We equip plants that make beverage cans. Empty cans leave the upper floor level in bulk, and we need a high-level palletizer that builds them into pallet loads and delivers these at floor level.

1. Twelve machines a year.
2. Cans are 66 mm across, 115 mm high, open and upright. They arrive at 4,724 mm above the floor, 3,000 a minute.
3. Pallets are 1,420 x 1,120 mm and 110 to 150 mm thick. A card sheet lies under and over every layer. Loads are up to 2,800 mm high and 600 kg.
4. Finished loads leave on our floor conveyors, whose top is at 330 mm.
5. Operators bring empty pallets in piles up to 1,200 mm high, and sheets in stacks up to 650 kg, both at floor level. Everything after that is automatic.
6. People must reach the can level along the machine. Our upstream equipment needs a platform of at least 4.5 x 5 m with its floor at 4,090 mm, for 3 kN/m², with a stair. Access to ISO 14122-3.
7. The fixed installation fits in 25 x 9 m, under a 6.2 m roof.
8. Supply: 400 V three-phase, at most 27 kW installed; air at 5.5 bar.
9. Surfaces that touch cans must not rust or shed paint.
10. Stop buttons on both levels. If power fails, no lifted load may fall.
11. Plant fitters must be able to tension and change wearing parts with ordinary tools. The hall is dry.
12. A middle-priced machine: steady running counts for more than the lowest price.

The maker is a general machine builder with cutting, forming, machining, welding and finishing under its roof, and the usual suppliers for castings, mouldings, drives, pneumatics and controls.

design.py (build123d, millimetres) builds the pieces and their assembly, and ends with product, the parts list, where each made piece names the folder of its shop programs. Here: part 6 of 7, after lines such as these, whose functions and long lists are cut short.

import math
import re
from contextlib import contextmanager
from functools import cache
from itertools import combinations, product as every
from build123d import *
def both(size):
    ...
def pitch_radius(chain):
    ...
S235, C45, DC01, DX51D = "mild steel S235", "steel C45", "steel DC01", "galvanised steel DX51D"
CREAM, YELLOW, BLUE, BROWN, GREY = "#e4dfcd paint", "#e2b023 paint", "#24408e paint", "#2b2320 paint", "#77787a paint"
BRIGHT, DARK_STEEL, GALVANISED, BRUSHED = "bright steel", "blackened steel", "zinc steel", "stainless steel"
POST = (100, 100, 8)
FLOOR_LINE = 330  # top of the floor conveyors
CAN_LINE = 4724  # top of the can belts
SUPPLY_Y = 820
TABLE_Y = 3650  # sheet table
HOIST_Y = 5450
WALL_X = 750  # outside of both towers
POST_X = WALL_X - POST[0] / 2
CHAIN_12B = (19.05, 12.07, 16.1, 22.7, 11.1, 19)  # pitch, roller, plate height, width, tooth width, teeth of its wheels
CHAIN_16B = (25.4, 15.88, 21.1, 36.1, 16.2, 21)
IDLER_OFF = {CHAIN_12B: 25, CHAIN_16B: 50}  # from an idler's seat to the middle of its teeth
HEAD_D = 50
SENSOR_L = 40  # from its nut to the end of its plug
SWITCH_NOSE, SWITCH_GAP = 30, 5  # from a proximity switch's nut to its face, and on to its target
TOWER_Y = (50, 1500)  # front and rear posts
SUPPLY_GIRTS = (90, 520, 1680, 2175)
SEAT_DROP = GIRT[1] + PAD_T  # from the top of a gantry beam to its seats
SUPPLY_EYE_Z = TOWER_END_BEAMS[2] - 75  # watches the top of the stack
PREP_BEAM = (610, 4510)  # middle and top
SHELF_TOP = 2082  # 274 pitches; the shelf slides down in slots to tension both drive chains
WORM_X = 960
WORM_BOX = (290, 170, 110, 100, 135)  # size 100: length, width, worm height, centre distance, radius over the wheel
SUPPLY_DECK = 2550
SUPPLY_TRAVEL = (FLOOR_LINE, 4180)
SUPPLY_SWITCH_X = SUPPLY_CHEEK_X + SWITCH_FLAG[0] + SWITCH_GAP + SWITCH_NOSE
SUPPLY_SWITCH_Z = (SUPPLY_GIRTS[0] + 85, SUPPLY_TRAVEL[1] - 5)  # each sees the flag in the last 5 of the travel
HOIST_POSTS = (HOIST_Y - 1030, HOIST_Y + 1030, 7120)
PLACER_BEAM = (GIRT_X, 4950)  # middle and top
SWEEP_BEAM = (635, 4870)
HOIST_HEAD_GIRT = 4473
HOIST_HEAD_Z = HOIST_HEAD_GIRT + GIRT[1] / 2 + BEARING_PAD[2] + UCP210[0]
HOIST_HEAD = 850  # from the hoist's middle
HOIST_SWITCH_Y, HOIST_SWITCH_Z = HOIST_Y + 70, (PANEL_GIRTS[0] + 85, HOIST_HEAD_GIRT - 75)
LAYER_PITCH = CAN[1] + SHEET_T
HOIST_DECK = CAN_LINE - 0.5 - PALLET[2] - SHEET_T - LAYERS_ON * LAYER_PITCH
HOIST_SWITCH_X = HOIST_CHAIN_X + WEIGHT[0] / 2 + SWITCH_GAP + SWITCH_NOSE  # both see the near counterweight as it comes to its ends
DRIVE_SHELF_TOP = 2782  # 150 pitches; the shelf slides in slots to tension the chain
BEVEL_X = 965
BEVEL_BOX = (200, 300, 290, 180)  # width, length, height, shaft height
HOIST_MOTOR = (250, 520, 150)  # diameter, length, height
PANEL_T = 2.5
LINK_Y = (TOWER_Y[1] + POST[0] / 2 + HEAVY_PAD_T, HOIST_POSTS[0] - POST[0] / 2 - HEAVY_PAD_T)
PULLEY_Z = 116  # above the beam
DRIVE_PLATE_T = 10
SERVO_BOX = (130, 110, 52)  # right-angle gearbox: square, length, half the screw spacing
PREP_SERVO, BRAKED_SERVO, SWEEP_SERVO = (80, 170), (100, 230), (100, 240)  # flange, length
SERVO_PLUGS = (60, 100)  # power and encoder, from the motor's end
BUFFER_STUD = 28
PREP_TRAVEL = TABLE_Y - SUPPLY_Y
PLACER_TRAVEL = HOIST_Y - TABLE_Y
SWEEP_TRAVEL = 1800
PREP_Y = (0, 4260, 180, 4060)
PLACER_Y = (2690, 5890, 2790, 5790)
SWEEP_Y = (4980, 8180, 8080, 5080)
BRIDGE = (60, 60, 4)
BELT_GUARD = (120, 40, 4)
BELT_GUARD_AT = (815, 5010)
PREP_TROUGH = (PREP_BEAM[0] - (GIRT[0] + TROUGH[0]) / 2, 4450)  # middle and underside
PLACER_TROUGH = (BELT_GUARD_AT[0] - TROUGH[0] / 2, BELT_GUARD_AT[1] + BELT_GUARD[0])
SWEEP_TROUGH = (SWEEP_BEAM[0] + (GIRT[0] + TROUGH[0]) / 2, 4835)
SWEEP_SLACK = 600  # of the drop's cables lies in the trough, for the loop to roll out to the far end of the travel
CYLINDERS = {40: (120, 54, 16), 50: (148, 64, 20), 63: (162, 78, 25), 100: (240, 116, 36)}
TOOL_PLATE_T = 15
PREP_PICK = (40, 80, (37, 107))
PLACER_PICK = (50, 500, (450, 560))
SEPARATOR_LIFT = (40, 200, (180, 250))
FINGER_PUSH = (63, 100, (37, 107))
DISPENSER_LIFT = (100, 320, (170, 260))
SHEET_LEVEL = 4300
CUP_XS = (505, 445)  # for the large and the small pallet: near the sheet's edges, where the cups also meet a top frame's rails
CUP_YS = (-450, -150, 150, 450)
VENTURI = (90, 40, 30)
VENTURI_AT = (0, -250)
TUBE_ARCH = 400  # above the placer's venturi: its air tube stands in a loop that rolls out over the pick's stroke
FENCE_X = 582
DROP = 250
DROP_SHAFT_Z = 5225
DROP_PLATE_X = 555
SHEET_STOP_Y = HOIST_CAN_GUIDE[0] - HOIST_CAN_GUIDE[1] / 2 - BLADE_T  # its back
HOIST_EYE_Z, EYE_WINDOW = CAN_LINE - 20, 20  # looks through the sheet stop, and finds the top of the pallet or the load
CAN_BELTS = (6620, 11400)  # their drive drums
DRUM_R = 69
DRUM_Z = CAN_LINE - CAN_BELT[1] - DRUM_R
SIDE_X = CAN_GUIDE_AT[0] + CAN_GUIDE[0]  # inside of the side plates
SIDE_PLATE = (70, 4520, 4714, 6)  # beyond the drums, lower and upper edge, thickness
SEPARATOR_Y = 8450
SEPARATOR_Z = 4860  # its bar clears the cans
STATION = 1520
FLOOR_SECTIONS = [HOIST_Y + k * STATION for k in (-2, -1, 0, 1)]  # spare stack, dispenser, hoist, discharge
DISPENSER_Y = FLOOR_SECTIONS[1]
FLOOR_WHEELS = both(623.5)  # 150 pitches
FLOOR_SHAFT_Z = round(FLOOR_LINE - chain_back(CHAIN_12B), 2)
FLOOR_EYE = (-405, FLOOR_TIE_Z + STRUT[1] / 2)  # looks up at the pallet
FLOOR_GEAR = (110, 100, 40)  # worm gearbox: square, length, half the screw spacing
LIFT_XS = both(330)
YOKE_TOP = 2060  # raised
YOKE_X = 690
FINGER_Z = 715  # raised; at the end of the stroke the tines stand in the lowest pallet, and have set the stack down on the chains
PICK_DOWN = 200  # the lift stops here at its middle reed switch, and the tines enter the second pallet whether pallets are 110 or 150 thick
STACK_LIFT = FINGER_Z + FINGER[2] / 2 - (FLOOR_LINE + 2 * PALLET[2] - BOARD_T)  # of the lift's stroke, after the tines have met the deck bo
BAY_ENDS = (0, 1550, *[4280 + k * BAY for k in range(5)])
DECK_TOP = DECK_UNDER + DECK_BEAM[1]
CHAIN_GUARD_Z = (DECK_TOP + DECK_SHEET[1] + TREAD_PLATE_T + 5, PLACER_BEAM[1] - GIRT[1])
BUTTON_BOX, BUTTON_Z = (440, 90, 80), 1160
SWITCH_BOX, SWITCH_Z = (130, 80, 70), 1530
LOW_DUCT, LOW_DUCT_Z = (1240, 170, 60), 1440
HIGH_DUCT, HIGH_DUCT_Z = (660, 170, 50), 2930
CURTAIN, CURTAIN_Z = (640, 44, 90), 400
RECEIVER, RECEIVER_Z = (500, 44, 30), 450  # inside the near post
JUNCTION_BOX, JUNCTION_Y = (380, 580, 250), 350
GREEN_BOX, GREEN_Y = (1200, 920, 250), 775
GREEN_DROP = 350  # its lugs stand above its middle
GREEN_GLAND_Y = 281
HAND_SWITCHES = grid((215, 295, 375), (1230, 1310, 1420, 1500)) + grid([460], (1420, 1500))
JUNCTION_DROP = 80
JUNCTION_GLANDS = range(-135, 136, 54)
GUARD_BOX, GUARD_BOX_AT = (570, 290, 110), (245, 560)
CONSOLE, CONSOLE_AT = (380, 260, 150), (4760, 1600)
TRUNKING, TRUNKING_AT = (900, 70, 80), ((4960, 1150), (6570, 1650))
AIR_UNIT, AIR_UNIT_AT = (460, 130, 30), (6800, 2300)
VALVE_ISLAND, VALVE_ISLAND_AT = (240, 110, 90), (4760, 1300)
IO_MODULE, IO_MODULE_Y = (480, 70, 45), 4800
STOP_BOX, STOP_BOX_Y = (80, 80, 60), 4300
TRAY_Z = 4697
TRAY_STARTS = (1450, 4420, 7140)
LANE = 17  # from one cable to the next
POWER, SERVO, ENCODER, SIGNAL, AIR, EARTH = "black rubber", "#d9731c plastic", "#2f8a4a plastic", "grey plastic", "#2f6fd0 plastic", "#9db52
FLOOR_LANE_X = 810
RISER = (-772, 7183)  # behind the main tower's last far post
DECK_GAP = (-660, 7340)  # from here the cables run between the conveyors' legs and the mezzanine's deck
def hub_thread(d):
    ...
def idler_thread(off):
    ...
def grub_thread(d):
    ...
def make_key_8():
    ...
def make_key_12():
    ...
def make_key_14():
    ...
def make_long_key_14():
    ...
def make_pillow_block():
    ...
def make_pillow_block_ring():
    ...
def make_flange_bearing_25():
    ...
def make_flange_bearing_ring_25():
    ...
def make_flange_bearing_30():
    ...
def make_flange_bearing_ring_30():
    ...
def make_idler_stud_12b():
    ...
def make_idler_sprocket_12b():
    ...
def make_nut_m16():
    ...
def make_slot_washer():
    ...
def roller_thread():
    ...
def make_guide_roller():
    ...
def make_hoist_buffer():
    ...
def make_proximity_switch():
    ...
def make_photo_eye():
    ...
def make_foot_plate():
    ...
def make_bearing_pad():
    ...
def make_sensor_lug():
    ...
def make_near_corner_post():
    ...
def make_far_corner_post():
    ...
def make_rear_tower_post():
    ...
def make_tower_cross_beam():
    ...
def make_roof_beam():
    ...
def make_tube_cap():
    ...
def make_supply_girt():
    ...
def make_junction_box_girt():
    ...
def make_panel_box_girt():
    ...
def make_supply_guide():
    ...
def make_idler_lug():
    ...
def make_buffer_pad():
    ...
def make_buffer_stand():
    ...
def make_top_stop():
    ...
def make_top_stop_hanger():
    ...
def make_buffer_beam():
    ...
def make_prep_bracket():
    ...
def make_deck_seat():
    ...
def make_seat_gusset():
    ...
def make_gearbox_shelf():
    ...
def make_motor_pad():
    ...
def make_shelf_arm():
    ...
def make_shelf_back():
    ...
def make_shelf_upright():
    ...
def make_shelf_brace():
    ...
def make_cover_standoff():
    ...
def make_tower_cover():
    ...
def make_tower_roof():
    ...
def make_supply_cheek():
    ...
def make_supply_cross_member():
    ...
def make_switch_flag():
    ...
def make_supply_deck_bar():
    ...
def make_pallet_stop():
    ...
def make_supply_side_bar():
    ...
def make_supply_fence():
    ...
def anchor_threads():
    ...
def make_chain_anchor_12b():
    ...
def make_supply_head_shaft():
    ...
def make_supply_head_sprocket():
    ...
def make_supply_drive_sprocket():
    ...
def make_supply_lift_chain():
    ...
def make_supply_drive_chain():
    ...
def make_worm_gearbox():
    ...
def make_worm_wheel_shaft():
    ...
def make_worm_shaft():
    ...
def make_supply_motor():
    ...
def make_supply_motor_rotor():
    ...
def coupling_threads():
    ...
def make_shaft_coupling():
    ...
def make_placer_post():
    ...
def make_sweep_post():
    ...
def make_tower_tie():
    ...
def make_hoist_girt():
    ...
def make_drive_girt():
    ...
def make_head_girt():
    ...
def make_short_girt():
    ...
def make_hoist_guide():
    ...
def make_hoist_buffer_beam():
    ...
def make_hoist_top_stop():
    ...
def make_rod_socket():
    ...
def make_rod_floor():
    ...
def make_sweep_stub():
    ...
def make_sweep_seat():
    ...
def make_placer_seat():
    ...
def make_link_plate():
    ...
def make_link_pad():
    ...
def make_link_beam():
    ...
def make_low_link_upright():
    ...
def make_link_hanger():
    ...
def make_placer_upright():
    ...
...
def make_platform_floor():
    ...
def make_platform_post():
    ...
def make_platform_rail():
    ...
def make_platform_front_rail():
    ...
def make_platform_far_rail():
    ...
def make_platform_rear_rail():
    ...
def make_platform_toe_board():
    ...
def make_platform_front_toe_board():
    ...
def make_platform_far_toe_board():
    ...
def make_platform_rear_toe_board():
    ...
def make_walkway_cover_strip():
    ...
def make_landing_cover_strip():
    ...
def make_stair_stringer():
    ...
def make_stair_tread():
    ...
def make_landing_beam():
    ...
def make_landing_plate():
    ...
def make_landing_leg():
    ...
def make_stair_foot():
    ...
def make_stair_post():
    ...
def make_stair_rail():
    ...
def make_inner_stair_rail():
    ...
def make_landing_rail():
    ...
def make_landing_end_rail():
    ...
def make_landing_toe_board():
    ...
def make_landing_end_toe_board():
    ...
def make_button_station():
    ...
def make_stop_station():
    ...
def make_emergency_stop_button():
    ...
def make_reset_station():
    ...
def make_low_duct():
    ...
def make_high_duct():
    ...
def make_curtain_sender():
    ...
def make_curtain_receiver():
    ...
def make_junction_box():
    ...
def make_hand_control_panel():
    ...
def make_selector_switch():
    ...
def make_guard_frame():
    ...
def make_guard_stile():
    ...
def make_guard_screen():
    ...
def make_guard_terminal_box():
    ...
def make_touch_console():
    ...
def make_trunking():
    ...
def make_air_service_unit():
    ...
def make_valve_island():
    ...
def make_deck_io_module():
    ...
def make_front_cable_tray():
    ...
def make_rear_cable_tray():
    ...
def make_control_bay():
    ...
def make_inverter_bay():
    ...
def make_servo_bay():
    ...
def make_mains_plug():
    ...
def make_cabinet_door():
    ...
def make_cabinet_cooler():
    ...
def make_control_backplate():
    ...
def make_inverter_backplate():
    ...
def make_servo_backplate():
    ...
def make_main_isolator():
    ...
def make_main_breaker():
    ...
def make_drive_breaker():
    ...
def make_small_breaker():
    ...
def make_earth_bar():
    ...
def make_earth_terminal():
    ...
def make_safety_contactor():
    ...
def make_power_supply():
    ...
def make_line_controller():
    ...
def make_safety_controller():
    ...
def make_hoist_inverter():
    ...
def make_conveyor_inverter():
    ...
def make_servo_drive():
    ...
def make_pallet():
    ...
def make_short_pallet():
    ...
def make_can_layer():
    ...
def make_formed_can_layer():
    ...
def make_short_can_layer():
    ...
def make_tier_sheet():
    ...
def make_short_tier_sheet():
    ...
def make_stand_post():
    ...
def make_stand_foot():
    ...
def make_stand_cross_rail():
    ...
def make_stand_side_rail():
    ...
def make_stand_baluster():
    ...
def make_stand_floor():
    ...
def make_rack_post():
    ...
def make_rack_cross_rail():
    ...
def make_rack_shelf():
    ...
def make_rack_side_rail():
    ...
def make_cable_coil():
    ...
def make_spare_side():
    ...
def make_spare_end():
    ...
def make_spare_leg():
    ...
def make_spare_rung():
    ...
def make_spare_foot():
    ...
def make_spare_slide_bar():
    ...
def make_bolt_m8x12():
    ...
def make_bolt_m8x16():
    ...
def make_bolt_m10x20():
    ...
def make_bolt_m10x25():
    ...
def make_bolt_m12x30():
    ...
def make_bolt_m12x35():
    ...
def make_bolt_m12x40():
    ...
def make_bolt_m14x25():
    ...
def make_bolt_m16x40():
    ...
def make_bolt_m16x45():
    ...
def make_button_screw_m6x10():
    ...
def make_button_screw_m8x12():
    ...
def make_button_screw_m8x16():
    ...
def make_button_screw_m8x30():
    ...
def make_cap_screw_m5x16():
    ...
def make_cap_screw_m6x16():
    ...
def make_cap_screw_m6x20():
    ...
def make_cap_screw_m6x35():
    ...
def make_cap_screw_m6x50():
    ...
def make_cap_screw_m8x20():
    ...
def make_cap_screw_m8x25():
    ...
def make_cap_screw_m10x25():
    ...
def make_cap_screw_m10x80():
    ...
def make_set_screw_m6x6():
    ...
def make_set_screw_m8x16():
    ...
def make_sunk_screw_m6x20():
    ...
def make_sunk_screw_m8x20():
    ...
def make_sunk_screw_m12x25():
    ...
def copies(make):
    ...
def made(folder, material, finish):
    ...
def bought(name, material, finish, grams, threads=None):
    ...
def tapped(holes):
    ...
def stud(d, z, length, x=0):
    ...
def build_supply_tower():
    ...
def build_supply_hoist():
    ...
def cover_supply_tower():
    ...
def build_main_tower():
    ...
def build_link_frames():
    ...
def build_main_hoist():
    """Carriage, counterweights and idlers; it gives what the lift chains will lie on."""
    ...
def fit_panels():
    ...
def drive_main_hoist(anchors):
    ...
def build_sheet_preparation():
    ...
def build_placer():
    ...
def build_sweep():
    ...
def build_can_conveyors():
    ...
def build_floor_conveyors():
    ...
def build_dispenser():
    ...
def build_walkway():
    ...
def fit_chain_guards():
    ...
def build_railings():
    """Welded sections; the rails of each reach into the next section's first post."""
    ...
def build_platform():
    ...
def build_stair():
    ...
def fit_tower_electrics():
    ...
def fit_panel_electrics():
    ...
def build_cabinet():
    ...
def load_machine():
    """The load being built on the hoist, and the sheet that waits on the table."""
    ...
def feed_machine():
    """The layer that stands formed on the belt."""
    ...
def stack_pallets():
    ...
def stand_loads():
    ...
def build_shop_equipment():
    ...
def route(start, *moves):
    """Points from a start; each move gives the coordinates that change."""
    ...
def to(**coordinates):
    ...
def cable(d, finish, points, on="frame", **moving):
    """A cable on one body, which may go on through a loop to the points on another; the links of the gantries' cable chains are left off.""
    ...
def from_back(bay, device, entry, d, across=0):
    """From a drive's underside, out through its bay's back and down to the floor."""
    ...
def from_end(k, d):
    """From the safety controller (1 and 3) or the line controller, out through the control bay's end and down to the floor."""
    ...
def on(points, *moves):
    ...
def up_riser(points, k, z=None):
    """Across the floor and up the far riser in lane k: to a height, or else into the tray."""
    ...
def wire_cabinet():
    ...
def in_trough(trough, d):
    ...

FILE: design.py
def wire_motors():
    for k, (d, finish) in enumerate(((14, POWER), (8, ENCODER))):
        x, top = WORM_X - 20 + 40 * k, SHELF_TOP + WORM_BOX[2] + 150
        cable(d, finish, on(from_back(1, 0, k, d, 40 * k), to(x=FLOOR_LANE_X + k * LANE), to(y=TOWER_Y[1] + 200), to(z=top + 190), to(x=x, y=TOWER_Y[1]), to(y=SUPPLY_Y - 50), to(z=top)))
        z = DRIVE_SHELF_TOP + HOIST_MOTOR[2] + 40 * k - 20
        for n, side in enumerate((1, -1)):
            y = HOIST_Y + side * (330 - k * LANE)
            out = on(from_back(1, 1 + n, 2 + 2 * n + k, d, 40 * k), to(x=1400 + (2 * n + k) * LANE), to(y=y), to(x=side * (WALL_X + 14)), to(z=DRIVE_SHELF_TOP - 90))
            cable(d, finish, on(out, to(x=side * (BEVEL_X + 150)), to(z=z), to(y=HOIST_Y + side * (HOIST_HEAD - BEVEL_BOX[1] / 2 - 260))))
    for k, y in enumerate(FLOOR_SECTIONS):
        box = (floor_gear_x() + FLOOR_GEAR[1] + 100, y + FLOOR_WHEELS[1] - 175, FLOOR_SHAFT_Z - 63)
        out = on(from_back(1, 3 + k, 6 + k, 10), to(x=FLOOR_LANE_X + (2 + k) * 12 + 6), to(y=y + 330), to(x=0))
        cable(10, POWER, on(out, to(z=box[2]), to(y=box[1]), to(x=box[0])))
    for k, y in enumerate(CAN_BELTS):
        out = up_riser(from_back(1, 7 + k, 10 + k, 10), 10 + k, DECK_TOP + 60)
        beside_deck = [to(x=DECK_GAP[0], y=DECK_GAP[1])] if y > BAY_ENDS[3] else []
        cable(10, POWER, on(out, *beside_deck, to(y=y), to(z=DRUM_Z), to(x=-SIDE_X)))
    for k, (d, finish) in enumerate(((12, SERVO), (8, ENCODER))):
        leave = lambda n, z=None: up_riser(from_back(2, n, 2 * n + k, d, 30 * k), 2 * n + k, z)
        x, z = servo_plug(plate_face(PREP_BEAM[0]), PREP_BEAM[1] + PULLEY_Z, PREP_SERVO, k)
        cable(d, finish, on(leave(0), to(y=TRAY_STARTS[0] + 150), to(y=TRAY_STARTS[0], z=z), to(y=PREP_Y[2] + 90), to(x=x + 90), to(y=PREP_Y[2]), to(x=x)))
        x, z = servo_plug(plate_face(PLACER_BEAM[0]), PLACER_BEAM[1] + PULLEY_Z, BRAKED_SERVO, k)
        cable(d, finish, on(leave(1), to(y=PLACER_Y[0] - 20), to(z=z), to(x=x + 90), to(y=PLACER_Y[2]), to(x=x)))
        x, z = servo_plug(plate_face(SWEEP_BEAM[0]), SWEEP_BEAM[1] + PULLEY_Z, SWEEP_SERVO, k)
        cable(d, finish, on(leave(2, SWEEP_BEAM[1] - 40), to(y=SWEEP_Y[1] + 20), to(z=z), to(x=x + 90), to(y=SWEEP_Y[2]), to(x=x)))
        x, z = servo_plug(DROP_PLATE_X - DRIVE_PLATE_T, DROP_SHAFT_Z, BRAKED_SERVO, k)
        loop_x, middle = 7 - SWEEP_TROUGH[0] - 14 * k, HOIST_Y + SWEEP_TRAVEL / 2
        carried = route((loop_x, HOIST_Y + 250, z), to(y=HOIST_Y + 110), to(x=x + 90), to(y=HOIST_Y), to(x=x))
        cable(d, finish, on(leave(3), to(y=middle - 300 + k * LANE), to(z=in_trough(SWEEP_TROUGH, d)), to(x=loop_x), to(y=middle + SWEEP_SLACK)), sweep=carried)


def servo_plug(plate_x, shaft_z, motor, k):
    """The x and z of a servo's power (0) or encoder (1) plug."""
    flange, length = motor
    return SERVO_BOX[1] / 2 + flange / 2 + 25 - plate_x, shaft_z + SERVO_BOX[0] / 2 + length - SERVO_PLUGS[k]


def wire_supply_tower():
    x, under = WALL_X + JUNCTION_BOX[2] / 2, SUPPLY_GIRTS[1] - JUNCTION_DROP - JUNCTION_BOX[1] / 2
    glands = [(x, JUNCTION_Y + dy, under + JUNCTION_BOX[1] + 30) for dy in JUNCTION_GLANDS]
    for k, finish in enumerate((POWER, "red plastic")):
        _, y, z = glands[-1 - k]
        cable(12, finish, on(from_end(k, 12), to(x=x + 12 * k), to(y=JUNCTION_Y + 300 + k * LANE), to(z=z + 110 + k * LANE), to(x=x, y=y), to(z=z)))
    for gland, box, z in ((glands[0], BUTTON_BOX, BUTTON_Z - 130), (glands[1], SWITCH_BOX, SWITCH_Z)):
        cable(8, POWER, route(gland, to(z=z), to(y=-box[2] / 2), to(x=POST_X + box[1] / 2)))
    across = lambda k, x_end: route((x, GREEN_GLAND_Y + (k - 3) * LANE, under), to(z=4), to(x=x_end))
    # These three keep out of the curtain's beams and of the way that the stack comes in
    inner, field = WALL_X - POST[0], RECEIVER_Z - RECEIVER[0] / 2
    cable(8, SIGNAL, on(across(0, 140 - POST_X), to(y=-CURTAIN[2] / 2), to(z=field - 90), to(x=CURTAIN[1] / 2 - POST_X)))
    cable(6, SIGNAL, on(across(4, 560), to(y=-8), to(z=field - 40), to(y=TOWER_Y[0]), to(x=inner - 20), to(z=field)))
    cable(8, SIGNAL, on(across(1, 60 - inner), to(y=-10), to(z=field), to(x=15 - inner, z=field + 100), to(z=LOW_DUCT_Z - LOW_DUCT[0] / 2)))
    cable(8, SIGNAL, on(across(2, -WALL_X - GUARD_BOX_AT[0] + 70), to(y=-50), to(z=GUARD_BOX_AT[1] - GUARD_BOX[0] / 2)))
    panel = [SUPPLY_GIRTS[2] - GREEN_DROP + dz for dz in both(GREEN_BOX[1] / 2)]
    switches = [(-WALL_X - 12, y, z) for y, z in HAND_SWITCHES]
    _, y, z = switches[0]
    cable(8, SIGNAL, on(across(3, -WALL_X - GREEN_BOX[2] / 2), to(z=z - 200), to(y=y, z=z - 80), to(z=z - 4), to(x=switches[0][0])))
    for (x, y, z), (_, next_y, next_z) in zip(switches, switches[1:]):
        cable(4, SIGNAL, route((x, y, z + 5), to(x=x - 50), to(y=next_y, z=next_z - 5), to(x=x)))
    cable(8, SIGNAL, route((-POST_X, -30, LOW_DUCT_Z + LOW_DUCT[0] / 2), to(z=HIGH_DUCT_Z - HIGH_DUCT[0] / 2)))
    cable(6, SIGNAL, route((-POST_X, -30, HIGH_DUCT_Z + HIGH_DUCT[0] / 2), to(z=SUPPLY_EYE_Z), to(x=0), to(y=TOWER_Y[0] - 5 - SENSOR_L)))
    for start, z in zip(panel, SUPPLY_SWITCH_Z):
        cable(6, SIGNAL, route((-WALL_X - 70, SUPPLY_Y, start), to(z=z), to(x=-SUPPLY_SWITCH_X - SENSOR_L)))

def wire_main_tower():
    face, (duct_y, duct_z) = WALL_X + PANEL_T, TRUNKING_AT[0]
    x, duct_under, duct_top = face + 40, duct_z - TRUNKING[1] / 2, duct_z + TRUNKING[1] / 2
    (island_y, island_z), (console_y, console_z) = VALVE_ISLAND_AT, CONSOLE_AT
    for k, finish in ((2, POWER), (3, "red plastic")):
        cable(12, finish, on(from_end(k, 12), to(x=1200 + k * LANE), to(y=duct_y + 350 + k * LANE), to(x=x), to(z=duct_under)))
    cable(10, SIGNAL, route((x, island_y, duct_top), to(z=island_z - VALVE_ISLAND[1] / 2)))
    cable(10, SIGNAL, route((x, console_y + 160, duct_top), to(z=console_z - CONSOLE[1] / 2)))
    cable(10, SIGNAL, on(from_end(4, 10), to(x=-x), to(y=2 * HOIST_Y - console_y), to(z=console_z - CONSOLE[1] / 2)))
    guard_x, guard_z = BELT_GUARD_AT[0] + 25, BELT_GUARD_AT[1] + BELT_GUARD[0] / 2
    behind, above = WALL_X + 9, CHAIN_GUARD_Z[1] + 40  # the deck module's cables pass between the placer's beam and the chain guard
    rising = route((guard_x - 25, duct_y - TRUNKING[0] / 2 + 30, duct_top), to(z=HOIST_HEAD_Z), to(x=behind, z=CAN_LINE), to(z=above))
    cable(10, SIGNAL, on(rising, to(x=guard_x, y=IO_MODULE_Y - 200, z=above + 80), to(z=guard_z - IO_MODULE[1] / 2)))
    cable(6, SIGNAL, route((guard_x, IO_MODULE_Y - IO_MODULE[0] / 2, guard_z), to(y=STOP_BOX_Y), to(x=BELT_GUARD_AT[0] + STOP_BOX[2] - 12)))
    plug = HOIST_SWITCH_X + SENSOR_L
    cable(6, SIGNAL, route((x, duct_y + 430, duct_under), to(z=HOIST_SWITCH_Z[0]), to(y=HOIST_SWITCH_Y), to(x=plug)))
    falling = route((guard_x, IO_MODULE_Y + 200, guard_z - IO_MODULE[1] / 2), to(z=above + 80), to(x=behind, z=above), to(z=HOIST_HEAD_Z))
    cable(6, SIGNAL, on(falling, to(x=plug + 40, z=HOIST_HEAD_GIRT), to(z=HOIST_SWITCH_Z[1]), to(y=HOIST_SWITCH_Y), to(x=plug)))
    eye_y = SHEET_STOP_Y - 10 - SENSOR_L
    tray = on(up_riser(from_end(5, 6), 12), to(y=HOIST_POSTS[2] - 200), to(x=RISER[0], y=HOIST_POSTS[2] - 300), to(y=eye_y), to(x=-FENCE_X))
    cable(6, SIGNAL, on(tray, to(x=-480, y=SHEET_STOP_Y - 4, z=HOIST_EYE_Z), to(x=-160), to(x=-70, y=eye_y - 50), to(x=0), to(y=eye_y)))
    for k, y in enumerate(FLOOR_SECTIONS):
        out = route((x, duct_y + 200 + k * LANE, duct_under), to(z=3), to(x=FLOOR_LANE_X + 66 + 4 * k), to(y=y - 250), to(x=0))
        cable(6, SIGNAL, on(out, to(y=y + FLOOR_EYE[0]), to(z=FLOOR_EYE[1] - SENSOR_L)))
    air_x, duct = face + AIR_UNIT[2] + 25, TRUNKING_AT[1]
    cable(12, AIR, route((air_x, AIR_UNIT_AT[0] - 90, AIR_UNIT_AT[1] + 95), to(y=AIR_UNIT_AT[0] - 160), to(z=duct[1] + TRUNKING[1] / 2)))
    coil = (face + AIR_UNIT[2] + 15, AIR_UNIT_AT[0] - 52, AIR_UNIT_AT[1] + 40)  # the dump valve's
    cable(6, SIGNAL, route(coil, to(z=duct[1] + TRUNKING[1] / 2)))
    cable(6, SIGNAL, route((face + 20, duct[0] - TRUNKING[0] / 2, duct[1]), to(y=duct_y + 620), to(z=duct_z), to(y=duct_y + TRUNKING[0] / 2)))
    cable(12, AIR, route((air_x, duct[0] - TRUNKING[0] / 2, duct[1]), to(y=duct_y + 700), to(x=air_x + 40, z=island_z), to(x=air_x, y=duct_y + 300), to(y=island_y + VALVE_ISLAND[0] / 2)))


def pipe_cylinders():
    island_y, island_z = VALVE_ISLAND_AT
    port = lambda k: route((WALL_X + PANEL_T + VALVE_ISLAND[2], island_y - 103 + 26 * k, island_z), to(x=WALL_X + 170 + 14 * k))
    behind = lambda use: TOOL_PLATE_T + 2 + use[1] + 70
    for k, x in enumerate(LIFT_XS):
        top = YOKE_TOP + behind(DISPENSER_LIFT)
        cable(12, AIR, on(port(k), to(y=LINK_Y[1] - 90 + k * LANE), to(z=top + 110), to(x=x), to(y=DISPENSER_Y), to(z=top)))
    for k, side in ((2, 1), (3, -1)):
        end = YOKE_X + behind(FINGER_PUSH)
        out = on(port(k), to(z=6), to(y=DISPENSER_Y + 280), to(x=side * (end + 200)), to(z=FINGER_Z - 400))
        cable(12, AIR, out, dispenser_lift=route((side * (end + 80), DISPENSER_Y, FINGER_Z), to(x=side * end)))
    far = lambda k, lane, z=None: up_riser(on(port(k), to(z=6)), lane, z)
    for k, x in zip((4, 5), both(SIDE_X + SIDE_PLATE[3] + CYLINDERS[SEPARATOR_LIFT[0]][1] / 2)):
        cable(12, AIR, on(far(k, 9 + k, DECK_TOP + 80 + k * LANE), to(x=DECK_GAP[0], y=DECK_GAP[1]), to(y=SEPARATOR_Y), to(x=x), to(z=SEPARATOR_Z - behind(SEPARATOR_LIFT))))
    middle, top = TABLE_Y + PLACER_TRAVEL / 2, tool_face(PLACER_PICK) + behind(PLACER_PICK)
    x = -PLACER_TROUGH[0]
    carried = route((x, TABLE_Y - 200, top + 60), to(y=TABLE_Y), to(x=0), to(z=top))
    cable(14, POWER, on(far(6, 8), to(y=middle + 650), to(x=x - 70, y=middle + 550, z=TRAY_Z + 130), to(z=in_trough(PLACER_TROUGH, 14)), to(x=x, y=middle + 400), to(y=middle)), sheet_placer=carried)
    middle, x, z = SUPPLY_Y + PREP_TRAVEL / 2, -PREP_TROUGH[0], prep_bridge_top() - BRIDGE[1] / 2
    carried = route((x, SUPPLY_Y - 170, z), to(y=SUPPLY_Y), to(x=-150, z=z - 70), to(x=-CYLINDERS[PREP_PICK[0]][0] / 2))
    under_beam = on(far(7, 9), to(y=middle + 400), to(z=TRAY_Z + 130), to(x=-POST_X), to(z=PREP_BEAM[1] - SEAT_DROP), to(x=x - 5, y=middle + 330))
    cable(14, POWER, on(under_beam, to(y=middle + 250), to(x=x, y=middle + 150, z=in_trough(PREP_TROUGH, 14)), to(y=middle)), sheet_prep=carried)
    for carriage, head, use, y in (("sheet prep", "prep_pick", PREP_PICK, SUPPLY_Y), ("sheet placer", "placer_pick", PLACER_PICK, TABLE_Y)):
        front, top = y - CYLINDERS[use[0]][1] / 2, tool_face(use) + VENTURI[2]
        start, drop = route((30, front, top + 110), to(y=front - 40)), 40
        if use == PLACER_PICK:
            start, drop = on(start, to(z=top + TUBE_ARCH)), TUBE_ARCH
        cable(8, AIR, start, carriage, **{head: route((0, y + VENTURI_AT[1], top + drop), to(z=top))})
        for side, k in every((1, -1), range(len(CUP_YS))):
            outlet = (side * VENTURI[1] / 2, y + VENTURI_AT[1] - 30 + 20 * k, top - 8)
            cable(6, AIR, route(outlet, to(x=side * (460 - 20 * k)), to(y=y + CUP_YS[k]), to(x=side * CUP_XS[0]), to(z=tool_face(use))), head.replace("_", " "))


def cycle():
    """One layer is swept onto the load and gets its sheet; the next sheet and pallet are made ready; the load goes down and out."""
    turns = lambda mm: round(math.degrees(mm / DRUM_R))
    laid = SHEET_LEVEL + PLACER_PICK[1] - CAN_LINE  # the pick's way down to the layer
    feed = SUPPLY_TRAVEL[1] - SUPPLY_DECK
    steps = [
        (0.4, {"layer drop": DROP, "placer pick": -PLACER_PICK[1], "dispenser lift": -PICK_DOWN, "supply hoist": feed / 3}),
        (0.9, {"sweep": SWEEP_TRAVEL, "placer pick": 0, "supply hoist": feed, "near dispenser fork": FINGER_PUSH[1], "far dispenser fork": FINGER_PUSH[1]}),
        (0.4, {"layer drop": 0, "prep pick": -PREP_PICK[1], "dispenser lift": -STACK_LIFT}),
        (1.2, {"sweep": 0, "layer": SWEEP_TRAVEL, "prep pick": 0, "dispenser lift": 0, "upper pallets": STACK_LIFT}),
        (0.4, {"layer drop": DROP, "main hoist": -LAYER_PITCH, "separator": SEPARATOR_LIFT[1], "sheet prep": PREP_TRAVEL / 3}),
        (0.9, {"sweep": SWEEP_TRAVEL, "sheet prep": PREP_TRAVEL, "forming belt": turns(600), "infeed belt": turns(600)}),
        (0.9, {"sheet placer": PLACER_TRAVEL, "prep pick": -PREP_PICK[1], "forming belt": turns(1200), "infeed belt": turns(1200)}),
        (0.3, {"placer pick": -laid, "prep pick": 0, "separator": 0}),
        (0.3, {"placer pick": 0, "sheet prep": 2 * PREP_TRAVEL / 3}),
        (1.5, {"main hoist": FLOOR_LINE - HOIST_DECK, "sheet placer": 0, "sheet prep": 0, "supply hoist": SUPPLY_TRAVEL[0] - SUPPLY_DECK}),
        (0.9, {"load": STATION, **{f"floor conveyor {k}": -round(math.degrees(STATION / pitch_radius(CHAIN_12B))) for k in (1, 3, 4)}}),
    ]
    return [{"move": move, "seconds": seconds} for seconds, move in steps]


if __name__ == "__main__":
    build_supply_tower()
    build_main_tower()
    anchors = build_main_hoist()
    build_link_frames()
    build_floor_conveyors()
    build_dispenser()
    build_sheet_preparation()
    build_supply_hoist()
    cover_supply_tower()
    fit_panels()
    drive_main_hoist(anchors)
    stack_pallets()
    load_machine()
    build_walkway()
    build_can_conveyors()
    build_sweep()
    build_placer()
    feed_machine()
    fit_chain_guards()
    build_railings()
    build_platform()
    build_stair()
    fit_tower_electrics()
    fit_panel_electrics()
    build_cabinet()
    build_shop_equipment()
    stand_loads()
    wire_cabinet()
    wire_motors()
    wire_supply_tower()
    wire_main_tower()
    pipe_cylinders()
    assembly = Compound(children=[
        *copies(make_key_8),  # Key 8
        *copies(make_key_12),  # Key 12
        *copies(make_key_14),  # Key 14
        *copies(make_long_key_14),  # Long key 14
        *copies(make_pillow_block),  # Pillow block
        *copies(make_pillow_block_ring),  # Pillow block ring
        *copies(make_flange_bearing_25),  # Flange bearing 25
        *copies(make_flange_bearing_ring_25),  # Flange bearing ring 25
        *copies(make_flange_bearing_30),  # Flange bearing 30
        *copies(make_flange_bearing_ring_30),  # Flange bearing ring 30
        *copies(make_idler_stud_12b),  # Idler stud 12B
        *copies(make_idler_sprocket_12b),  # Idler sprocket 12B
        *copies(make_nut_m16),  # Nut M16
        *copies(make_slot_washer),  # Slot washer
        *copies(make_guide_roller),  # Guide roller
        *copies(make_hoist_buffer),  # Hoist buffer
        *copies(make_proximity_switch),  # Proximity switch
        *copies(make_photo_eye),  # Photo eye
        *copies(make_foot_plate),  # Foot plate
        *copies(make_bearing_pad),  # Bearing pad
        *copies(make_sensor_lug),  # Sensor lug
        *copies(make_near_corner_post),  # Near corner post
        *copies(make_far_corner_post),  # Far corner post
        *copies(make_rear_tower_post),  # Rear tower post
        *copies(make_tower_cross_beam),  # Tower cross beam
        *copies(make_roof_beam),  # Roof beam
        *copies(make_tube_cap),  # Tube cap
        *copies(make_supply_girt),  # Supply girt
        *copies(make_junction_box_girt),  # Junction box girt
        *copies(make_panel_box_girt),  # Panel box girt
        *copies(make_supply_guide),  # Supply guide
        *copies(make_idler_lug),  # Idler lug
        *copies(make_buffer_pad),  # Buffer pad
        *copies(make_buffer_stand),  # Buffer stand
        *copies(make_top_stop),  # Top stop
        *copies(make_top_stop_hanger),  # Top stop hanger
        *copies(make_buffer_beam),  # Buffer beam
        *copies(make_prep_bracket),  # Prep bracket
        *copies(make_deck_seat),  # Deck seat
        *copies(make_seat_gusset),  # Seat gusset
        *copies(make_gearbox_shelf),  # Gearbox shelf
        *copies(make_motor_pad),  # Motor pad
        *copies(make_shelf_arm),  # Shelf arm
        *copies(make_shelf_back),  # Shelf back
        *copies(make_shelf_upright),  # Shelf upright
        *copies(make_shelf_brace),  # Shelf brace
        *copies(make_cover_standoff),  # Cover standoff
        *copies(make_tower_cover),  # Tower cover
        *copies(make_tower_roof),  # Tower roof
        *copies(make_supply_cheek),  # Supply cheek
        *copies(make_supply_cross_member),  # Supply cross member
        *copies(make_switch_flag),  # Switch flag
        *copies(make_supply_deck_bar),  # Supply deck bar
        *copies(make_pallet_stop),  # Pallet stop
        *copies(make_supply_side_bar),  # Supply side bar
        *copies(make_supply_fence),  # Supply fence
        *copies(make_chain_anchor_12b),  # Chain anchor 12B
        *copies(make_supply_head_shaft),  # Supply head shaft
        *copies(make_supply_head_sprocket),  # Supply head sprocket
        *copies(make_supply_drive_sprocket),  # Supply drive sprocket
        *copies(make_supply_lift_chain),  # Supply lift chain
        *copies(make_supply_drive_chain),  # Supply drive chain
        *copies(make_worm_gearbox),  # Worm gearbox
        *copies(make_worm_wheel_shaft),  # Worm wheel shaft
        *copies(make_worm_shaft),  # Worm shaft
        *copies(make_supply_motor),  # Supply motor
        *copies(make_supply_motor_rotor),  # Supply motor rotor
        *copies(make_shaft_coupling),  # Shaft coupling
        *copies(make_placer_post),  # Placer post
        *copies(make_sweep_post),  # Sweep post
        *copies(make_tower_tie),  # Tower tie
        *copies(make_hoist_girt),  # Hoist girt
        *copies(make_drive_girt),  # Drive girt
        *copies(make_head_girt),  # Head girt
        *copies(make_short_girt),  # Short girt
        *copies(make_hoist_guide),  # Hoist guide
        *copies(make_hoist_buffer_beam),  # Hoist buffer beam
        *copies(make_hoist_top_stop),  # Hoist top stop
        *copies(make_rod_socket),  # Rod socket
        *copies(make_rod_floor),  # Rod floor
        *copies(make_sweep_stub),  # Sweep stub
        *copies(make_sweep_seat),  # Sweep seat
        *copies(make_placer_seat),  # Placer seat
        *copies(make_link_plate),  # Link plate
        *copies(make_link_pad),  # Link pad
        *copies(make_link_beam),  # Link beam
        *copies(make_low_link_upright),  # Low link upright
        *copies(make_link_hanger),  # Link hanger
        *copies(make_placer_upright),  # Placer upright
        *copies(make_prep_upright),  # Prep upright
        *copies(make_prep_seat),  # Prep seat
        *copies(make_console_panel),  # Console panel
        *copies(make_drive_panel),  # Drive panel
        *copies(make_narrow_panel),  # Narrow panel
        *copies(make_hoist_side_arm),  # Hoist side arm
        *copies(make_hoist_cross_member),  # Hoist cross member
        *copies(make_hoist_deck_bar),  # Hoist deck bar
        *copies(make_pallet_guide),  # Pallet guide
        *copies(make_hoist_cheek),  # Hoist cheek
        *copies(make_chain_anchor_16b),  # Chain anchor 16B
        *copies(make_middle_weight),  # Middle weight
        *copies(make_end_weight),  # End weight
        *copies(make_weight_bar),  # Weight bar
        *copies(make_weight_ear),  # Weight ear
        *copies(make_weight_bush),  # Weight bush
        *copies(make_weight_rod),  # Weight rod
        *copies(make_hoist_head_shaft),  # Hoist head shaft
        *copies(make_hoist_sprocket),  # Hoist sprocket
        *copies(make_idler_stud_16b),  # Idler stud 16B
        *copies(make_idler_sprocket_16b),  # Idler sprocket 16B
        *copies(make_hoist_lift_chain),  # Hoist lift chain
        *copies(make_hoist_drive_chain),  # Hoist drive chain
        *copies(make_drive_back_plate),  # Drive back plate
        *copies(make_drive_shelf),  # Drive shelf
        *copies(make_drive_gusset),  # Drive gusset
        *copies(make_hoist_gearmotor),  # Hoist gearmotor
        *copies(make_hoist_gearmotor_shaft),  # Hoist gearmotor shaft
        *copies(make_prep_beam),  # Prep beam
        *copies(make_placer_beam),  # Placer beam
        *copies(make_sweep_beam),  # Sweep beam
        *copies(make_prep_pad),  # Prep pad
        *copies(make_placer_pad),  # Placer pad
        *copies(make_sweep_pad),  # Sweep pad
        *copies(make_short_trough),  # Short trough
        *copies(make_long_trough),  # Long trough
        *copies(make_gantry_drive_plate),  # Gantry drive plate
        *copies(make_gantry_idler_plate),  # Gantry idler plate
        *copies(make_stop_lug),  # Stop lug
        *copies(make_striker),  # Striker
        *copies(make_stop_buffer),  # Stop buffer
        *copies(make_long_rail),  # Long rail
        *copies(make_long_rail_block),  # Long rail block
        *copies(make_short_rail),  # Short rail
        *copies(make_short_rail_block),  # Short rail block
        *copies(make_sled_plate),  # Sled plate
        *copies(make_belt_clamp),  # Belt clamp
        *copies(make_drive_pulley),  # Drive pulley
        *copies(make_idler_pulley_stud),  # Idler pulley stud
        *copies(make_idler_pulley),  # Idler pulley
        *copies(make_long_timing_belt),  # Long timing belt
        *copies(make_short_timing_belt),  # Short timing belt
        *copies(make_prep_shaft),  # Prep shaft
        *copies(make_placer_shaft),  # Placer shaft
        *copies(make_sweep_shaft),  # Sweep shaft
        *copies(make_drop_shaft),  # Drop shaft
        *copies(make_prep_servo),  # Prep servo
        *copies(make_prep_servo_output),  # Prep servo output
        *copies(make_braked_servo),  # Braked servo
        *copies(make_braked_servo_output),  # Braked servo output
        *copies(make_sweep_servo),  # Sweep servo
        *copies(make_sweep_servo_output),  # Sweep servo output
        *copies(make_belt_guard),  # Belt guard
        *copies(make_guard_stay),  # Guard stay
        *copies(make_prep_cylinder),  # Prep cylinder
        *copies(make_prep_cylinder_rods),  # Prep cylinder rods
        *copies(make_placer_cylinder),  # Placer cylinder
        *copies(make_placer_cylinder_rods),  # Placer cylinder rods
        *copies(make_prep_mount),  # Prep mount
        *copies(make_placer_mount),  # Placer mount
        *copies(make_prep_cheek),  # Prep cheek
        *copies(make_prep_bridge),  # Prep bridge
        *copies(make_placer_leg),  # Placer leg
        *copies(make_placer_bridge),  # Placer bridge
        *copies(make_prep_cup_frame),  # Prep cup frame
        *copies(make_placer_cup_frame),  # Placer cup frame
        *copies(make_suction_cup),  # Suction cup
        *copies(make_venturi),  # Venturi
        *copies(make_table_top),  # Table top
        *copies(make_table_beam),  # Table beam
        *copies(make_table_leg),  # Table leg
        *copies(make_small_foot),  # Small foot
        *copies(make_small_pad),  # Small pad
        *copies(make_squaring_stop),  # Squaring stop
        *copies(make_sweep_cheek),  # Sweep cheek
        *copies(make_bush_plate),  # Bush plate
        *copies(make_rack_pad),  # Rack pad
        *copies(make_sweep_tie),  # Sweep tie
        *copies(make_drop_drive_plate),  # Drop drive plate
        *copies(make_drop_bush),  # Drop bush
        *copies(make_drop_rod),  # Drop rod
        *copies(make_drop_rack),  # Drop rack
        *copies(make_drop_pinion),  # Drop pinion
        *copies(make_fence_bar),  # Fence bar
        *copies(make_sweep_blade),  # Sweep blade
        *copies(make_can_guide_lug),  # Can guide lug
        *copies(make_hoist_can_guide),  # Hoist can guide
        *copies(make_sheet_stop),  # Sheet stop
        *copies(make_conveyor_side),  # Conveyor side
        *copies(make_bed_bar),  # Bed bar
        *copies(make_strip_carrier),  # Strip carrier
        *copies(make_conveyor_leg),  # Conveyor leg
        *copies(make_wear_strip),  # Wear strip
        *copies(make_drum_motor_axle),  # Drum motor axle
        *copies(make_drum_motor_shell),  # Drum motor shell
        *copies(make_tail_drum_axle),  # Tail drum axle
        *copies(make_tail_drum_shell),  # Tail drum shell
        *copies(make_mat_top_chain),  # Mat top chain
        *copies(make_can_guide),  # Can guide
        *copies(make_nose_arm),  # Nose arm
        *copies(make_nose_bar),  # Nose bar
        *copies(make_transfer_plate),  # Transfer plate
        *copies(make_transfer_lip),  # Transfer lip
        *copies(make_dead_plate_skin),  # Dead plate skin
        *copies(make_return_bar),  # Return bar
        *copies(make_dead_plate),  # Dead plate
        *copies(make_separator_cylinder),  # Separator cylinder
        *copies(make_separator_cylinder_rods),  # Separator cylinder rods
        *copies(make_separator_bar),  # Separator bar
        *copies(make_separator_comb),  # Separator comb
        *copies(make_floor_side),  # Floor side
        *copies(make_floor_foot),  # Floor foot
        *copies(make_floor_tie),  # Floor tie
        *copies(make_chain_track),  # Chain track
        *copies(make_floor_shaft),  # Floor shaft
        *copies(make_floor_sprocket),  # Floor sprocket
        *copies(make_floor_chain),  # Floor chain
        *copies(make_floor_gearmotor),  # Floor gearmotor
        *copies(make_floor_gearmotor_output),  # Floor gearmotor output
        *copies(make_portal_foot),  # Portal foot
        *copies(make_portal_pad),  # Portal pad
        *copies(make_portal_beam),  # Portal beam
        *copies(make_lift_mount),  # Lift mount
        *copies(make_stack_guide),  # Stack guide
        *copies(make_lift_cylinder),  # Lift cylinder
        *copies(make_lift_cylinder_rods),  # Lift cylinder rods
        *copies(make_yoke_pad),  # Yoke pad
        *copies(make_yoke_beam),  # Yoke beam
        *copies(make_yoke_leg),  # Yoke leg
        *copies(make_finger_mount),  # Finger mount
        *copies(make_finger_cylinder),  # Finger cylinder
        *copies(make_finger_cylinder_rods),  # Finger cylinder rods
        *copies(make_fork_bar),  # Fork bar
        *copies(make_fork_tine),  # Fork tine
        *copies(make_column),  # Column
        *copies(make_column_foot),  # Column foot
        *copies(make_column_head),  # Column head
        *copies(make_end_column_head),  # End column head
        *copies(make_corner_pad),  # Corner pad
        *copies(make_deck_pad),  # Deck pad
        *copies(make_knee_brace),  # Knee brace
        *copies(make_knee_head),  # Knee head
        *copies(make_short_edge_beam),  # Short edge beam
        *copies(make_middle_edge_beam),  # Middle edge beam
        *copies(make_long_edge_beam),  # Long edge beam
        *copies(make_short_inner_beam),  # Short inner beam
        *copies(make_middle_inner_beam),  # Middle inner beam
        *copies(make_long_inner_beam),  # Long inner beam
        *copies(make_walkway_cross_beam),  # Walkway cross beam
        *copies(make_mezzanine_cross_beam),  # Mezzanine cross beam
        *copies(make_mezzanine_joist),  # Mezzanine joist
        *copies(make_short_deck_sheet),  # Short deck sheet
        *copies(make_middle_deck_sheet),  # Middle deck sheet
        *copies(make_long_deck_sheet),  # Long deck sheet
        *copies(make_mezzanine_deck_sheet),  # Mezzanine deck sheet
        *copies(make_short_tread_plate),  # Short tread plate
        *copies(make_middle_tread_plate),  # Middle tread plate
        *copies(make_long_tread_plate),  # Long tread plate
        *copies(make_mezzanine_tread_plate),  # Mezzanine tread plate
        *copies(make_front_chain_guard),  # Front chain guard
        *copies(make_middle_chain_guard),  # Middle chain guard
        *copies(make_rear_chain_guard),  # Rear chain guard
        *copies(make_reject_hopper),  # Reject hopper
        *copies(make_rail_post),  # Rail post
        *copies(make_post_core),  # Post core
        *copies(make_post_pad),  # Post pad
        *copies(make_post_plug),  # Post plug
        *copies(make_rail_hole_plug),  # Rail hole plug
        *copies(make_handrail),  # Handrail
        *copies(make_toe_board),  # Toe board
        *copies(make_platform_column),  # Platform column
        *copies(make_platform_foot),  # Platform foot
        *copies(make_platform_head),  # Platform head
        *copies(make_platform_cross_beam),  # Platform cross beam
        *copies(make_platform_side_beam),  # Platform side beam
        *copies(make_platform_joist),  # Platform joist
        *copies(make_platform_floor),  # Platform floor
        *copies(make_platform_post),  # Platform post
        *copies(make_platform_rail),  # Platform rail
        *copies(make_platform_front_rail),  # Platform front rail
        *copies(make_platform_far_rail),  # Platform far rail
        *copies(make_platform_rear_rail),  # Platform rear rail
        *copies(make_platform_toe_board),  # Platform toe board
        *copies(make_platform_front_toe_board),  # Platform front toe board
        *copies(make_platform_far_toe_board),  # Platform far toe board
        *copies(make_platform_rear_toe_board),  # Platform rear toe board
        *copies(make_walkway_cover_strip),  # Walkway cover strip
        *copies(make_landing_cover_strip),  # Landing cover strip
        *copies(make_stair_stringer),  # Stair stringer
        *copies(make_stair_tread),  # Stair tread
        *copies(make_landing_beam),  # Landing beam
        *copies(make_landing_plate),  # Landing plate
        *copies(make_landing_leg),  # Landing leg
        *copies(make_stair_foot),  # Stair foot
        *copies(make_stair_post),  # Stair post
        *copies(make_stair_rail),  # Stair rail
        *copies(make_inner_stair_rail),  # Inner stair rail
        *copies(make_landing_rail),  # Landing rail
        *copies(make_landing_end_rail),  # Landing end rail
        *copies(make_landing_toe_board),  # Landing toe board
        *copies(make_landing_end_toe_board),  # Landing end toe board
        *copies(make_button_station),  # Button station
        *copies(make_stop_station),  # Stop station
        *copies(make_emergency_stop_button),  # Emergency stop button
        *copies(make_reset_station),  # Reset station
        *copies(make_low_duct),  # Low duct
        *copies(make_high_duct),  # High duct
        *copies(make_curtain_sender),  # Curtain sender
        *copies(make_curtain_receiver),  # Curtain receiver
        *copies(make_junction_box),  # Junction box
        *copies(make_hand_control_panel),  # Hand control panel
        *copies(make_selector_switch),  # Selector switch
        *copies(make_guard_frame),  # Guard frame
        *copies(make_guard_stile),  # Guard stile
        *copies(make_guard_screen),  # Guard screen
        *copies(make_guard_terminal_box),  # Guard terminal box
        *copies(make_touch_console),  # Touch console
        *copies(make_trunking),  # Trunking
        *copies(make_air_service_unit),  # Air service unit
        *copies(make_valve_island),  # Valve island
        *copies(make_deck_io_module),  # Deck io module
        *copies(make_front_cable_tray),  # Front cable tray
        *copies(make_rear_cable_tray),  # Rear cable tray
        *copies(make_control_bay),  # Control bay
        *copies(make_inverter_bay),  # Inverter bay
        *copies(make_servo_bay),  # Servo bay
        *copies(make_mains_plug),  # Mains plug
        *copies(make_cabinet_door),  # Cabinet door
        *copies(make_cabinet_cooler),  # Cabinet cooler
        *copies(make_control_backplate),  # Control backplate
        *copies(make_inverter_backplate),  # Inverter backplate
        *copies(make_servo_backplate),  # Servo backplate
        *copies(make_main_isolator),  # Main isolator
        *copies(make_main_breaker),  # Main breaker
        *copies(make_drive_breaker),  # Drive breaker
        *copies(make_small_breaker),  # Small breaker
        *copies(make_earth_bar),  # Earth bar
        *copies(make_earth_terminal),  # Earth terminal
        *copies(make_safety_contactor),  # Safety contactor
        *copies(make_power_supply),  # Power supply
        *copies(make_line_controller),  # Line controller
        *copies(make_safety_controller),  # Safety controller
        *copies(make_hoist_inverter),  # Hoist inverter
        *copies(make_conveyor_inverter),  # Conveyor inverter
        *copies(make_servo_drive),  # Servo drive
        *copies(make_pallet),  # Pallet
        *copies(make_short_pallet),  # Short pallet
        *copies(make_can_layer),  # Can layer
        *copies(make_formed_can_layer),  # Formed can layer
        *copies(make_short_can_layer),  # Short can layer
        *copies(make_tier_sheet),  # Tier sheet
        *copies(make_short_tier_sheet),  # Short tier sheet
        *copies(make_stand_post),  # Stand post
        *copies(make_stand_foot),  # Stand foot
        *copies(make_stand_cross_rail),  # Stand cross rail
        *copies(make_stand_side_rail),  # Stand side rail
        *copies(make_stand_baluster),  # Stand baluster
        *copies(make_stand_floor),  # Stand floor
        *copies(make_rack_post),  # Rack post
        *copies(make_rack_cross_rail),  # Rack cross rail
        *copies(make_rack_shelf),  # Rack shelf
        *copies(make_rack_side_rail),  # Rack side rail
        *copies(make_cable_coil),  # Cable coil
        *copies(make_spare_side),  # Spare side
        *copies(make_spare_end),  # Spare end
        *copies(make_spare_leg),  # Spare leg
        *copies(make_spare_rung),  # Spare rung
        *copies(make_spare_foot),  # Spare foot
        *copies(make_spare_slide_bar),  # Spare slide bar
        *copies(make_bolt_m8x12),  # Bolt M8x12
        *copies(make_bolt_m8x16),  # Bolt M8x16
        *copies(make_bolt_m10x20),  # Bolt M10x20
        *copies(make_bolt_m10x25),  # Bolt M10x25
        *copies(make_bolt_m12x30),  # Bolt M12x30
        *copies(make_bolt_m12x35),  # Bolt M12x35
        *copies(make_bolt_m12x40),  # Bolt M12x40
        *copies(make_bolt_m14x25),  # Bolt M14x25

        *copies(make_bolt_m16x40),  # Bolt M16x40
        *copies(make_bolt_m16x45),  # Bolt M16x45
        *copies(make_button_screw_m6x10),  # Button screw M6x10
        *copies(make_button_screw_m8x12),  # Button screw M8x12
        *copies(make_button_screw_m8x16),  # Button screw M8x16
        *copies(make_button_screw_m8x30),  # Button screw M8x30
        *copies(make_cap_screw_m5x16),  # Cap screw M5x16
        *copies(make_cap_screw_m6x16),  # Cap screw M6x16
        *copies(make_cap_screw_m6x20),  # Cap screw M6x20
        *copies(make_cap_screw_m6x35),  # Cap screw M6x35
        *copies(make_cap_screw_m6x50),  # Cap screw M6x50
        *copies(make_cap_screw_m8x20),  # Cap screw M8x20
        *copies(make_cap_screw_m8x25),  # Cap screw M8x25
        *copies(make_cap_screw_m10x25),  # Cap screw M10x25
        *copies(make_cap_screw_m10x80),  # Cap screw M10x80
        *copies(make_set_screw_m6x6),  # Set screw M6x6
        *copies(make_set_screw_m8x16),  # Set screw M8x16
        *copies(make_sunk_screw_m6x20),  # Sunk screw M6x20
        *copies(make_sunk_screw_m8x20),  # Sunk screw M8x20
        *copies(make_sunk_screw_m12x25),  # Sunk screw M12x25
    ])

    product = {
        "name": "high-level bulk can palletizer robot",
        "yearly": 12,
        "pieces": {
            "Key 8": bought("parallel key DIN 6885 A 8 x 7 x 40", "steel C45", BRIGHT, 17),
            "Key 12": bought("parallel key DIN 6885 A 12 x 8 x 50", "steel C45", BRIGHT, 36),
            "Key 14": bought("parallel key DIN 6885 A 14 x 9 x 40", "steel C45", BRIGHT, 37),
            "Long key 14": bought("parallel key DIN 6885 A 14 x 9 x 56", "steel C45", BRIGHT, 52),
            "Pillow block": bought("pillow block UCP210, shaft 50, sealed", "cast iron", "dark grey paint", 2400),
            "Pillow block ring": bought("pillow block UCP210, shaft 50, sealed", "bearing steel 100Cr6", BRIGHT, 400, tapped(grub_thread(HEAD_D))),
            "Flange bearing 25": bought("oval flanged bearing unit UCFL205, shaft 25, sealed", "cast iron", "dark grey paint", 500),
            "Flange bearing ring 25": bought("oval flanged bearing unit UCFL205, shaft 25, sealed", "bearing steel 100Cr6", BRIGHT, 110, tapped(grub_thread(25))),
            "Flange bearing 30": bought("oval flanged bearing unit UCFL206, shaft 30, sealed", "cast iron", "dark grey paint", 780),
            "Flange bearing ring 30": bought("oval flanged bearing unit UCFL206, shaft 30, sealed", "bearing steel 100Cr6", BRIGHT, 160, tapped(grub_thread(30))),
            "Idler stud 12B": bought("idler sprocket 12B-1, 19 teeth, with ball bearings and eccentric M16 stud", "steel C45", BRIGHT, 380, idler_thread(IDLER_OFF[CHAIN_12B])),
            "Idler sprocket 12B": bought("idler sprocket 12B-1, 19 teeth, with ball bearings and eccentric M16 stud", "steel C45", DARK_STEEL, 1300),
            "Nut M16": {"bought": "ISO4032 M16"},
            "Slot washer": bought("hardened clamping washer DIN 6340, 13 x 35 x 5", "steel C45", DARK_STEEL, 33),
            "Guide roller": bought("combined roller 63 mm with axial roller, pivot tapped M16", "bearing steel 100Cr6", BRIGHT, 650, tapped(roller_thread())),
            "Hoist buffer": bought("rubber buffer 50 x 30 with M10 stud", "rubber NR", "black rubber", 110, stud(10, 0, 10)),
            "Proximity switch": bought("proximity switch M18, 8 mm range, 24 V PNP, with M12 plug", "brass", "nickel", 70, stud(18, 0, SWITCH_NOSE)),
            "Photo eye": bought("photo eye M18, diffuse, 24 V PNP, with M12 plug", "brass", "nickel", 60, stud(18, 0, 10)),
            "Foot plate": made("foot_plate", S235, CREAM),
            "Bearing pad": made("bearing_pad", S235, CREAM),
            "Sensor lug": made("sensor_lug", S235, CREAM),
            "Near corner post": made("near_corner_post", S235, CREAM),
            "Far corner post": made("far_corner_post", S235, CREAM),
            "Rear tower post": made("rear_tower_post", S235, CREAM),
            "Tower cross beam": made("tower_cross_beam", S235, CREAM),
            "Roof beam": made("roof_beam", S235, CREAM),
            "Tube cap": made("tube_cap", S235, CREAM),
            "Supply girt": made("supply_girt", S235, CREAM),
            "Junction box girt": made("junction_box_girt", S235, CREAM),
            "Panel box girt": made("panel_box_girt", S235, CREAM),
            "Supply guide": made("supply_guide", S235, CREAM),
            "Idler lug": made("idler_lug", S235, CREAM),
            "Buffer pad": made("buffer_pad", S235, CREAM),
            "Buffer stand": made("buffer_stand", S235, CREAM),
            "Top stop": made("top_stop", S235, CREAM),
            "Top stop hanger": made("top_stop_hanger", S235, CREAM),
            "Buffer beam": made("buffer_beam", S235, CREAM),
            "Prep bracket": made("prep_bracket", S235, CREAM),
            "Deck seat": made("deck_seat", S235, CREAM),
            "Seat gusset": made("seat_gusset", S235, CREAM),
            "Gearbox shelf": made("gearbox_shelf", S235, CREAM),
            "Motor pad": made("motor_pad", S235, CREAM),
            "Shelf arm": made("shelf_arm", S235, CREAM),
            "Shelf back": made("shelf_back", S235, CREAM),
            "Shelf upright": made("shelf_upright", S235, CREAM),
            "Shelf brace": made("shelf_brace", S235, CREAM),
            "Cover standoff": made("cover_standoff", S235, CREAM),
            "Tower cover": made("tower_cover", DC01, "#d6d0d4 paint"),
            "Tower roof": made("tower_roof", DC01, "#4a443c paint"),
            "Supply cheek": made("supply_cheek", S235, CREAM),
            "Supply cross member": made("supply_cross_member", S235, CREAM),
            "Switch flag": made("switch_flag", S235, CREAM),
            "Supply deck bar": made("supply_deck_bar", S235, CREAM),
            "Pallet stop": made("pallet_stop", S235, CREAM),
            "Supply side bar": made("supply_side_bar", S235, CREAM),
            "Supply fence": made("supply_fence", DX51D, GALVANISED),
            "Chain anchor 12B": bought("chain anchor for 12B-1, two M12", "steel C45", DARK_STEEL, 520, tapped(anchor_threads())),
            "Supply head shaft": made("supply_head_shaft", C45, BRIGHT),
            "Supply head sprocket": bought("sprocket 12B-1, 19 teeth, bore 50, keyway 14", "steel C45", DARK_STEEL, 1700, tapped(hub_thread(50))),
            "Supply drive sprocket": bought("sprocket 12B-1, 19 teeth, bore 40, keyway 12", "steel C45", DARK_STEEL, 1750, tapped(hub_thread(40))),
            "Supply lift chain": bought("roller chain 12B-1, 494 pitches", "steel", DARK_STEEL, 11400),
            "Supply drive chain": bought("roller chain 12B-1, 274 pitches", "steel", DARK_STEEL, 6300),
            "Worm gearbox": bought("worm gearbox size 100, 60:1, foot mounted, with lip seals", "cast iron", "#7a4a22 paint", 33000),
            "Worm wheel shaft": bought("worm gearbox size 100, 60:1, foot mounted, with lip seals", "steel C45 with bronze wheel", BRIGHT, 7500),
            "Worm shaft": bought("worm gearbox size 100, 60:1, foot mounted, with lip seals", "case-hardening steel 16MnCr5", BRIGHT, 1900),
            "Supply motor": bought("brake motor 100L B3, 2.2 kW, 1430 rpm, 400 V, two shaft ends, 32 N m brake, absolute encoder", "aluminium", "#202225 paint", 26000),
            "Supply motor rotor": bought("brake motor 100L B3, 2.2 kW, 1430 rpm, 400 V, two shaft ends, 32 N m brake, absolute encoder", "steel", BRIGHT, 8000),
            "Shaft coupling": bought("jaw coupling size 28, bores 28 and 25, keyways 8", "aluminium", YELLOW, 750, tapped(coupling_threads())),
            "Placer post": made("placer_post", S235, CREAM),
            "Sweep post": made("sweep_post", S235, CREAM),
            "Tower tie": made("tower_tie", S235, CREAM),
            "Hoist girt": made("hoist_girt", S235, CREAM),
            "Drive girt": made("drive_girt", S235, CREAM),
            "Head girt": made("head_girt", S235, CREAM),
            "Short girt": made("short_girt", S235, CREAM),
            "Hoist guide": made("hoist_guide", S235, CREAM),
            "Hoist buffer beam": made("hoist_buffer_beam", S235, CREAM),
            "Hoist top stop": made("hoist_top_stop", S235, CREAM),
            "Rod socket": made("rod_socket", S235, CREAM),
            "Rod floor": made("rod_floor", S235, CREAM),
            "Sweep stub": made("sweep_stub", S235, CREAM),
            "Sweep seat": made("sweep_seat", S235, CREAM),
            "Placer seat": made("placer_seat", S235, CREAM),
            "Link plate": made("link_plate", S235, CREAM),
            "Link pad": made("link_pad", S235, CREAM),
            "Link beam": made("link_beam", S235, CREAM),
            "Low link upright": made("low_link_upright", S235, CREAM),
            "Link hanger": made("link_hanger", S235, CREAM),
            "Placer upright": made("placer_upright", S235, CREAM),
            "Prep upright": made("prep_upright", S235, CREAM),
            "Prep seat": made("prep_seat", S235, CREAM),
            "Console panel": made("console_panel", DC01, CREAM),
            "Drive panel": made("drive_panel", DC01, CREAM),
            "Narrow panel": made("narrow_panel", DC01, CREAM),
            "Hoist side arm": made("hoist_side_arm", S235, CREAM),
            "Hoist cross member": made("hoist_cross_member", S235, CREAM),
            "Hoist deck bar": made("hoist_deck_bar", S235, CREAM),
            "Pallet guide": made("pallet_guide", S235, CREAM),
            "Hoist cheek": made("hoist_cheek", S235, CREAM),
            "Chain anchor 16B": bought("chain anchor for 16B-1, two M12", "steel C45", DARK_STEEL, 950, tapped(anchor_threads())),
            "Middle weight": made("middle_weight", S235, YELLOW),
            "End weight": made("end_weight", S235, YELLOW),
            "Weight bar": made("weight_bar", S235, YELLOW),
            "Weight ear": made("weight_ear", S235, YELLOW),
            "Weight bush": bought("wrapped bush 30 x 34 x 20, PTFE lined", "bronze", "bronze", 32),
            "Weight rod": made("weight_rod", C45, BRIGHT),
            "Hoist head shaft": made("hoist_head_shaft", C45, BRIGHT),
            "Hoist sprocket": bought("sprocket 16B-1, 21 teeth, bore 50, keyway 14", "steel C45", DARK_STEEL, 4600, tapped(hub_thread(50))),
            "Idler stud 16B": bought("idler sprocket 16B-1, 21 teeth, with ball bearings and eccentric M16 stud", "steel C45", BRIGHT, 650, idler_thread(IDLER_OFF[CHAIN_16B])),
            "Idler sprocket 16B": bought("idler sprocket 16B-1, 21 teeth, with ball bearings and eccentric M16 stud", "steel C45", DARK_STEEL, 4200),
            "Hoist lift chain": bought("roller chain 16B-1, 368 pitches", "steel", DARK_STEEL, 25200),
            "Hoist drive chain": bought("roller chain 16B-1, 150 pitches", "steel", DARK_STEEL, 10300),
            "Drive back plate": made("drive_back_plate", S235, CREAM),
            "Drive shelf": made("drive_shelf", S235, CREAM),
            "Drive gusset": made("drive_gusset", S235, CREAM),
            "Hoist gearmotor": bought("helical-bevel geared brake motor 5.5 kW, 1450 rpm, 16:1, 400 V, 100 N m brake, absolute encoder", "cast iron", "#26282b paint", 108000),
            "Hoist gearmotor shaft": bought("helical-bevel geared brake motor 5.5 kW, 1450 rpm, 16:1, 400 V, 100 N m brake, absolute encoder", "alloy steel 42CrMo4", BRIGHT, 9000),
            "Prep beam": made("prep_beam", S235, CREAM),
            "Placer beam": made("placer_beam", S235, CREAM),
            "Sweep beam": made("sweep_beam", S235, CREAM),
            "Prep pad": made("prep_pad", S235, CREAM),
            "Placer pad": made("placer_pad", S235, CREAM),
            "Sweep pad": made("sweep_pad", S235, CREAM),
            "Short trough": made("short_trough", S235, CREAM),
            "Long trough": made("long_trough", S235, CREAM),
            "Gantry drive plate": made("gantry_drive_plate", S235, CREAM),
            "Gantry idler plate": made("gantry_idler_plate", S235, CREAM),
            "Stop lug": made("stop_lug", S235, CREAM),
            "Striker": made("striker", S235, CREAM),
            "Stop buffer": bought("rubber buffer 50 x 50 with steel end plates and M10 stud", "rubber NR", "black rubber", 200, stud(10, 0, BUFFER_STUD)),
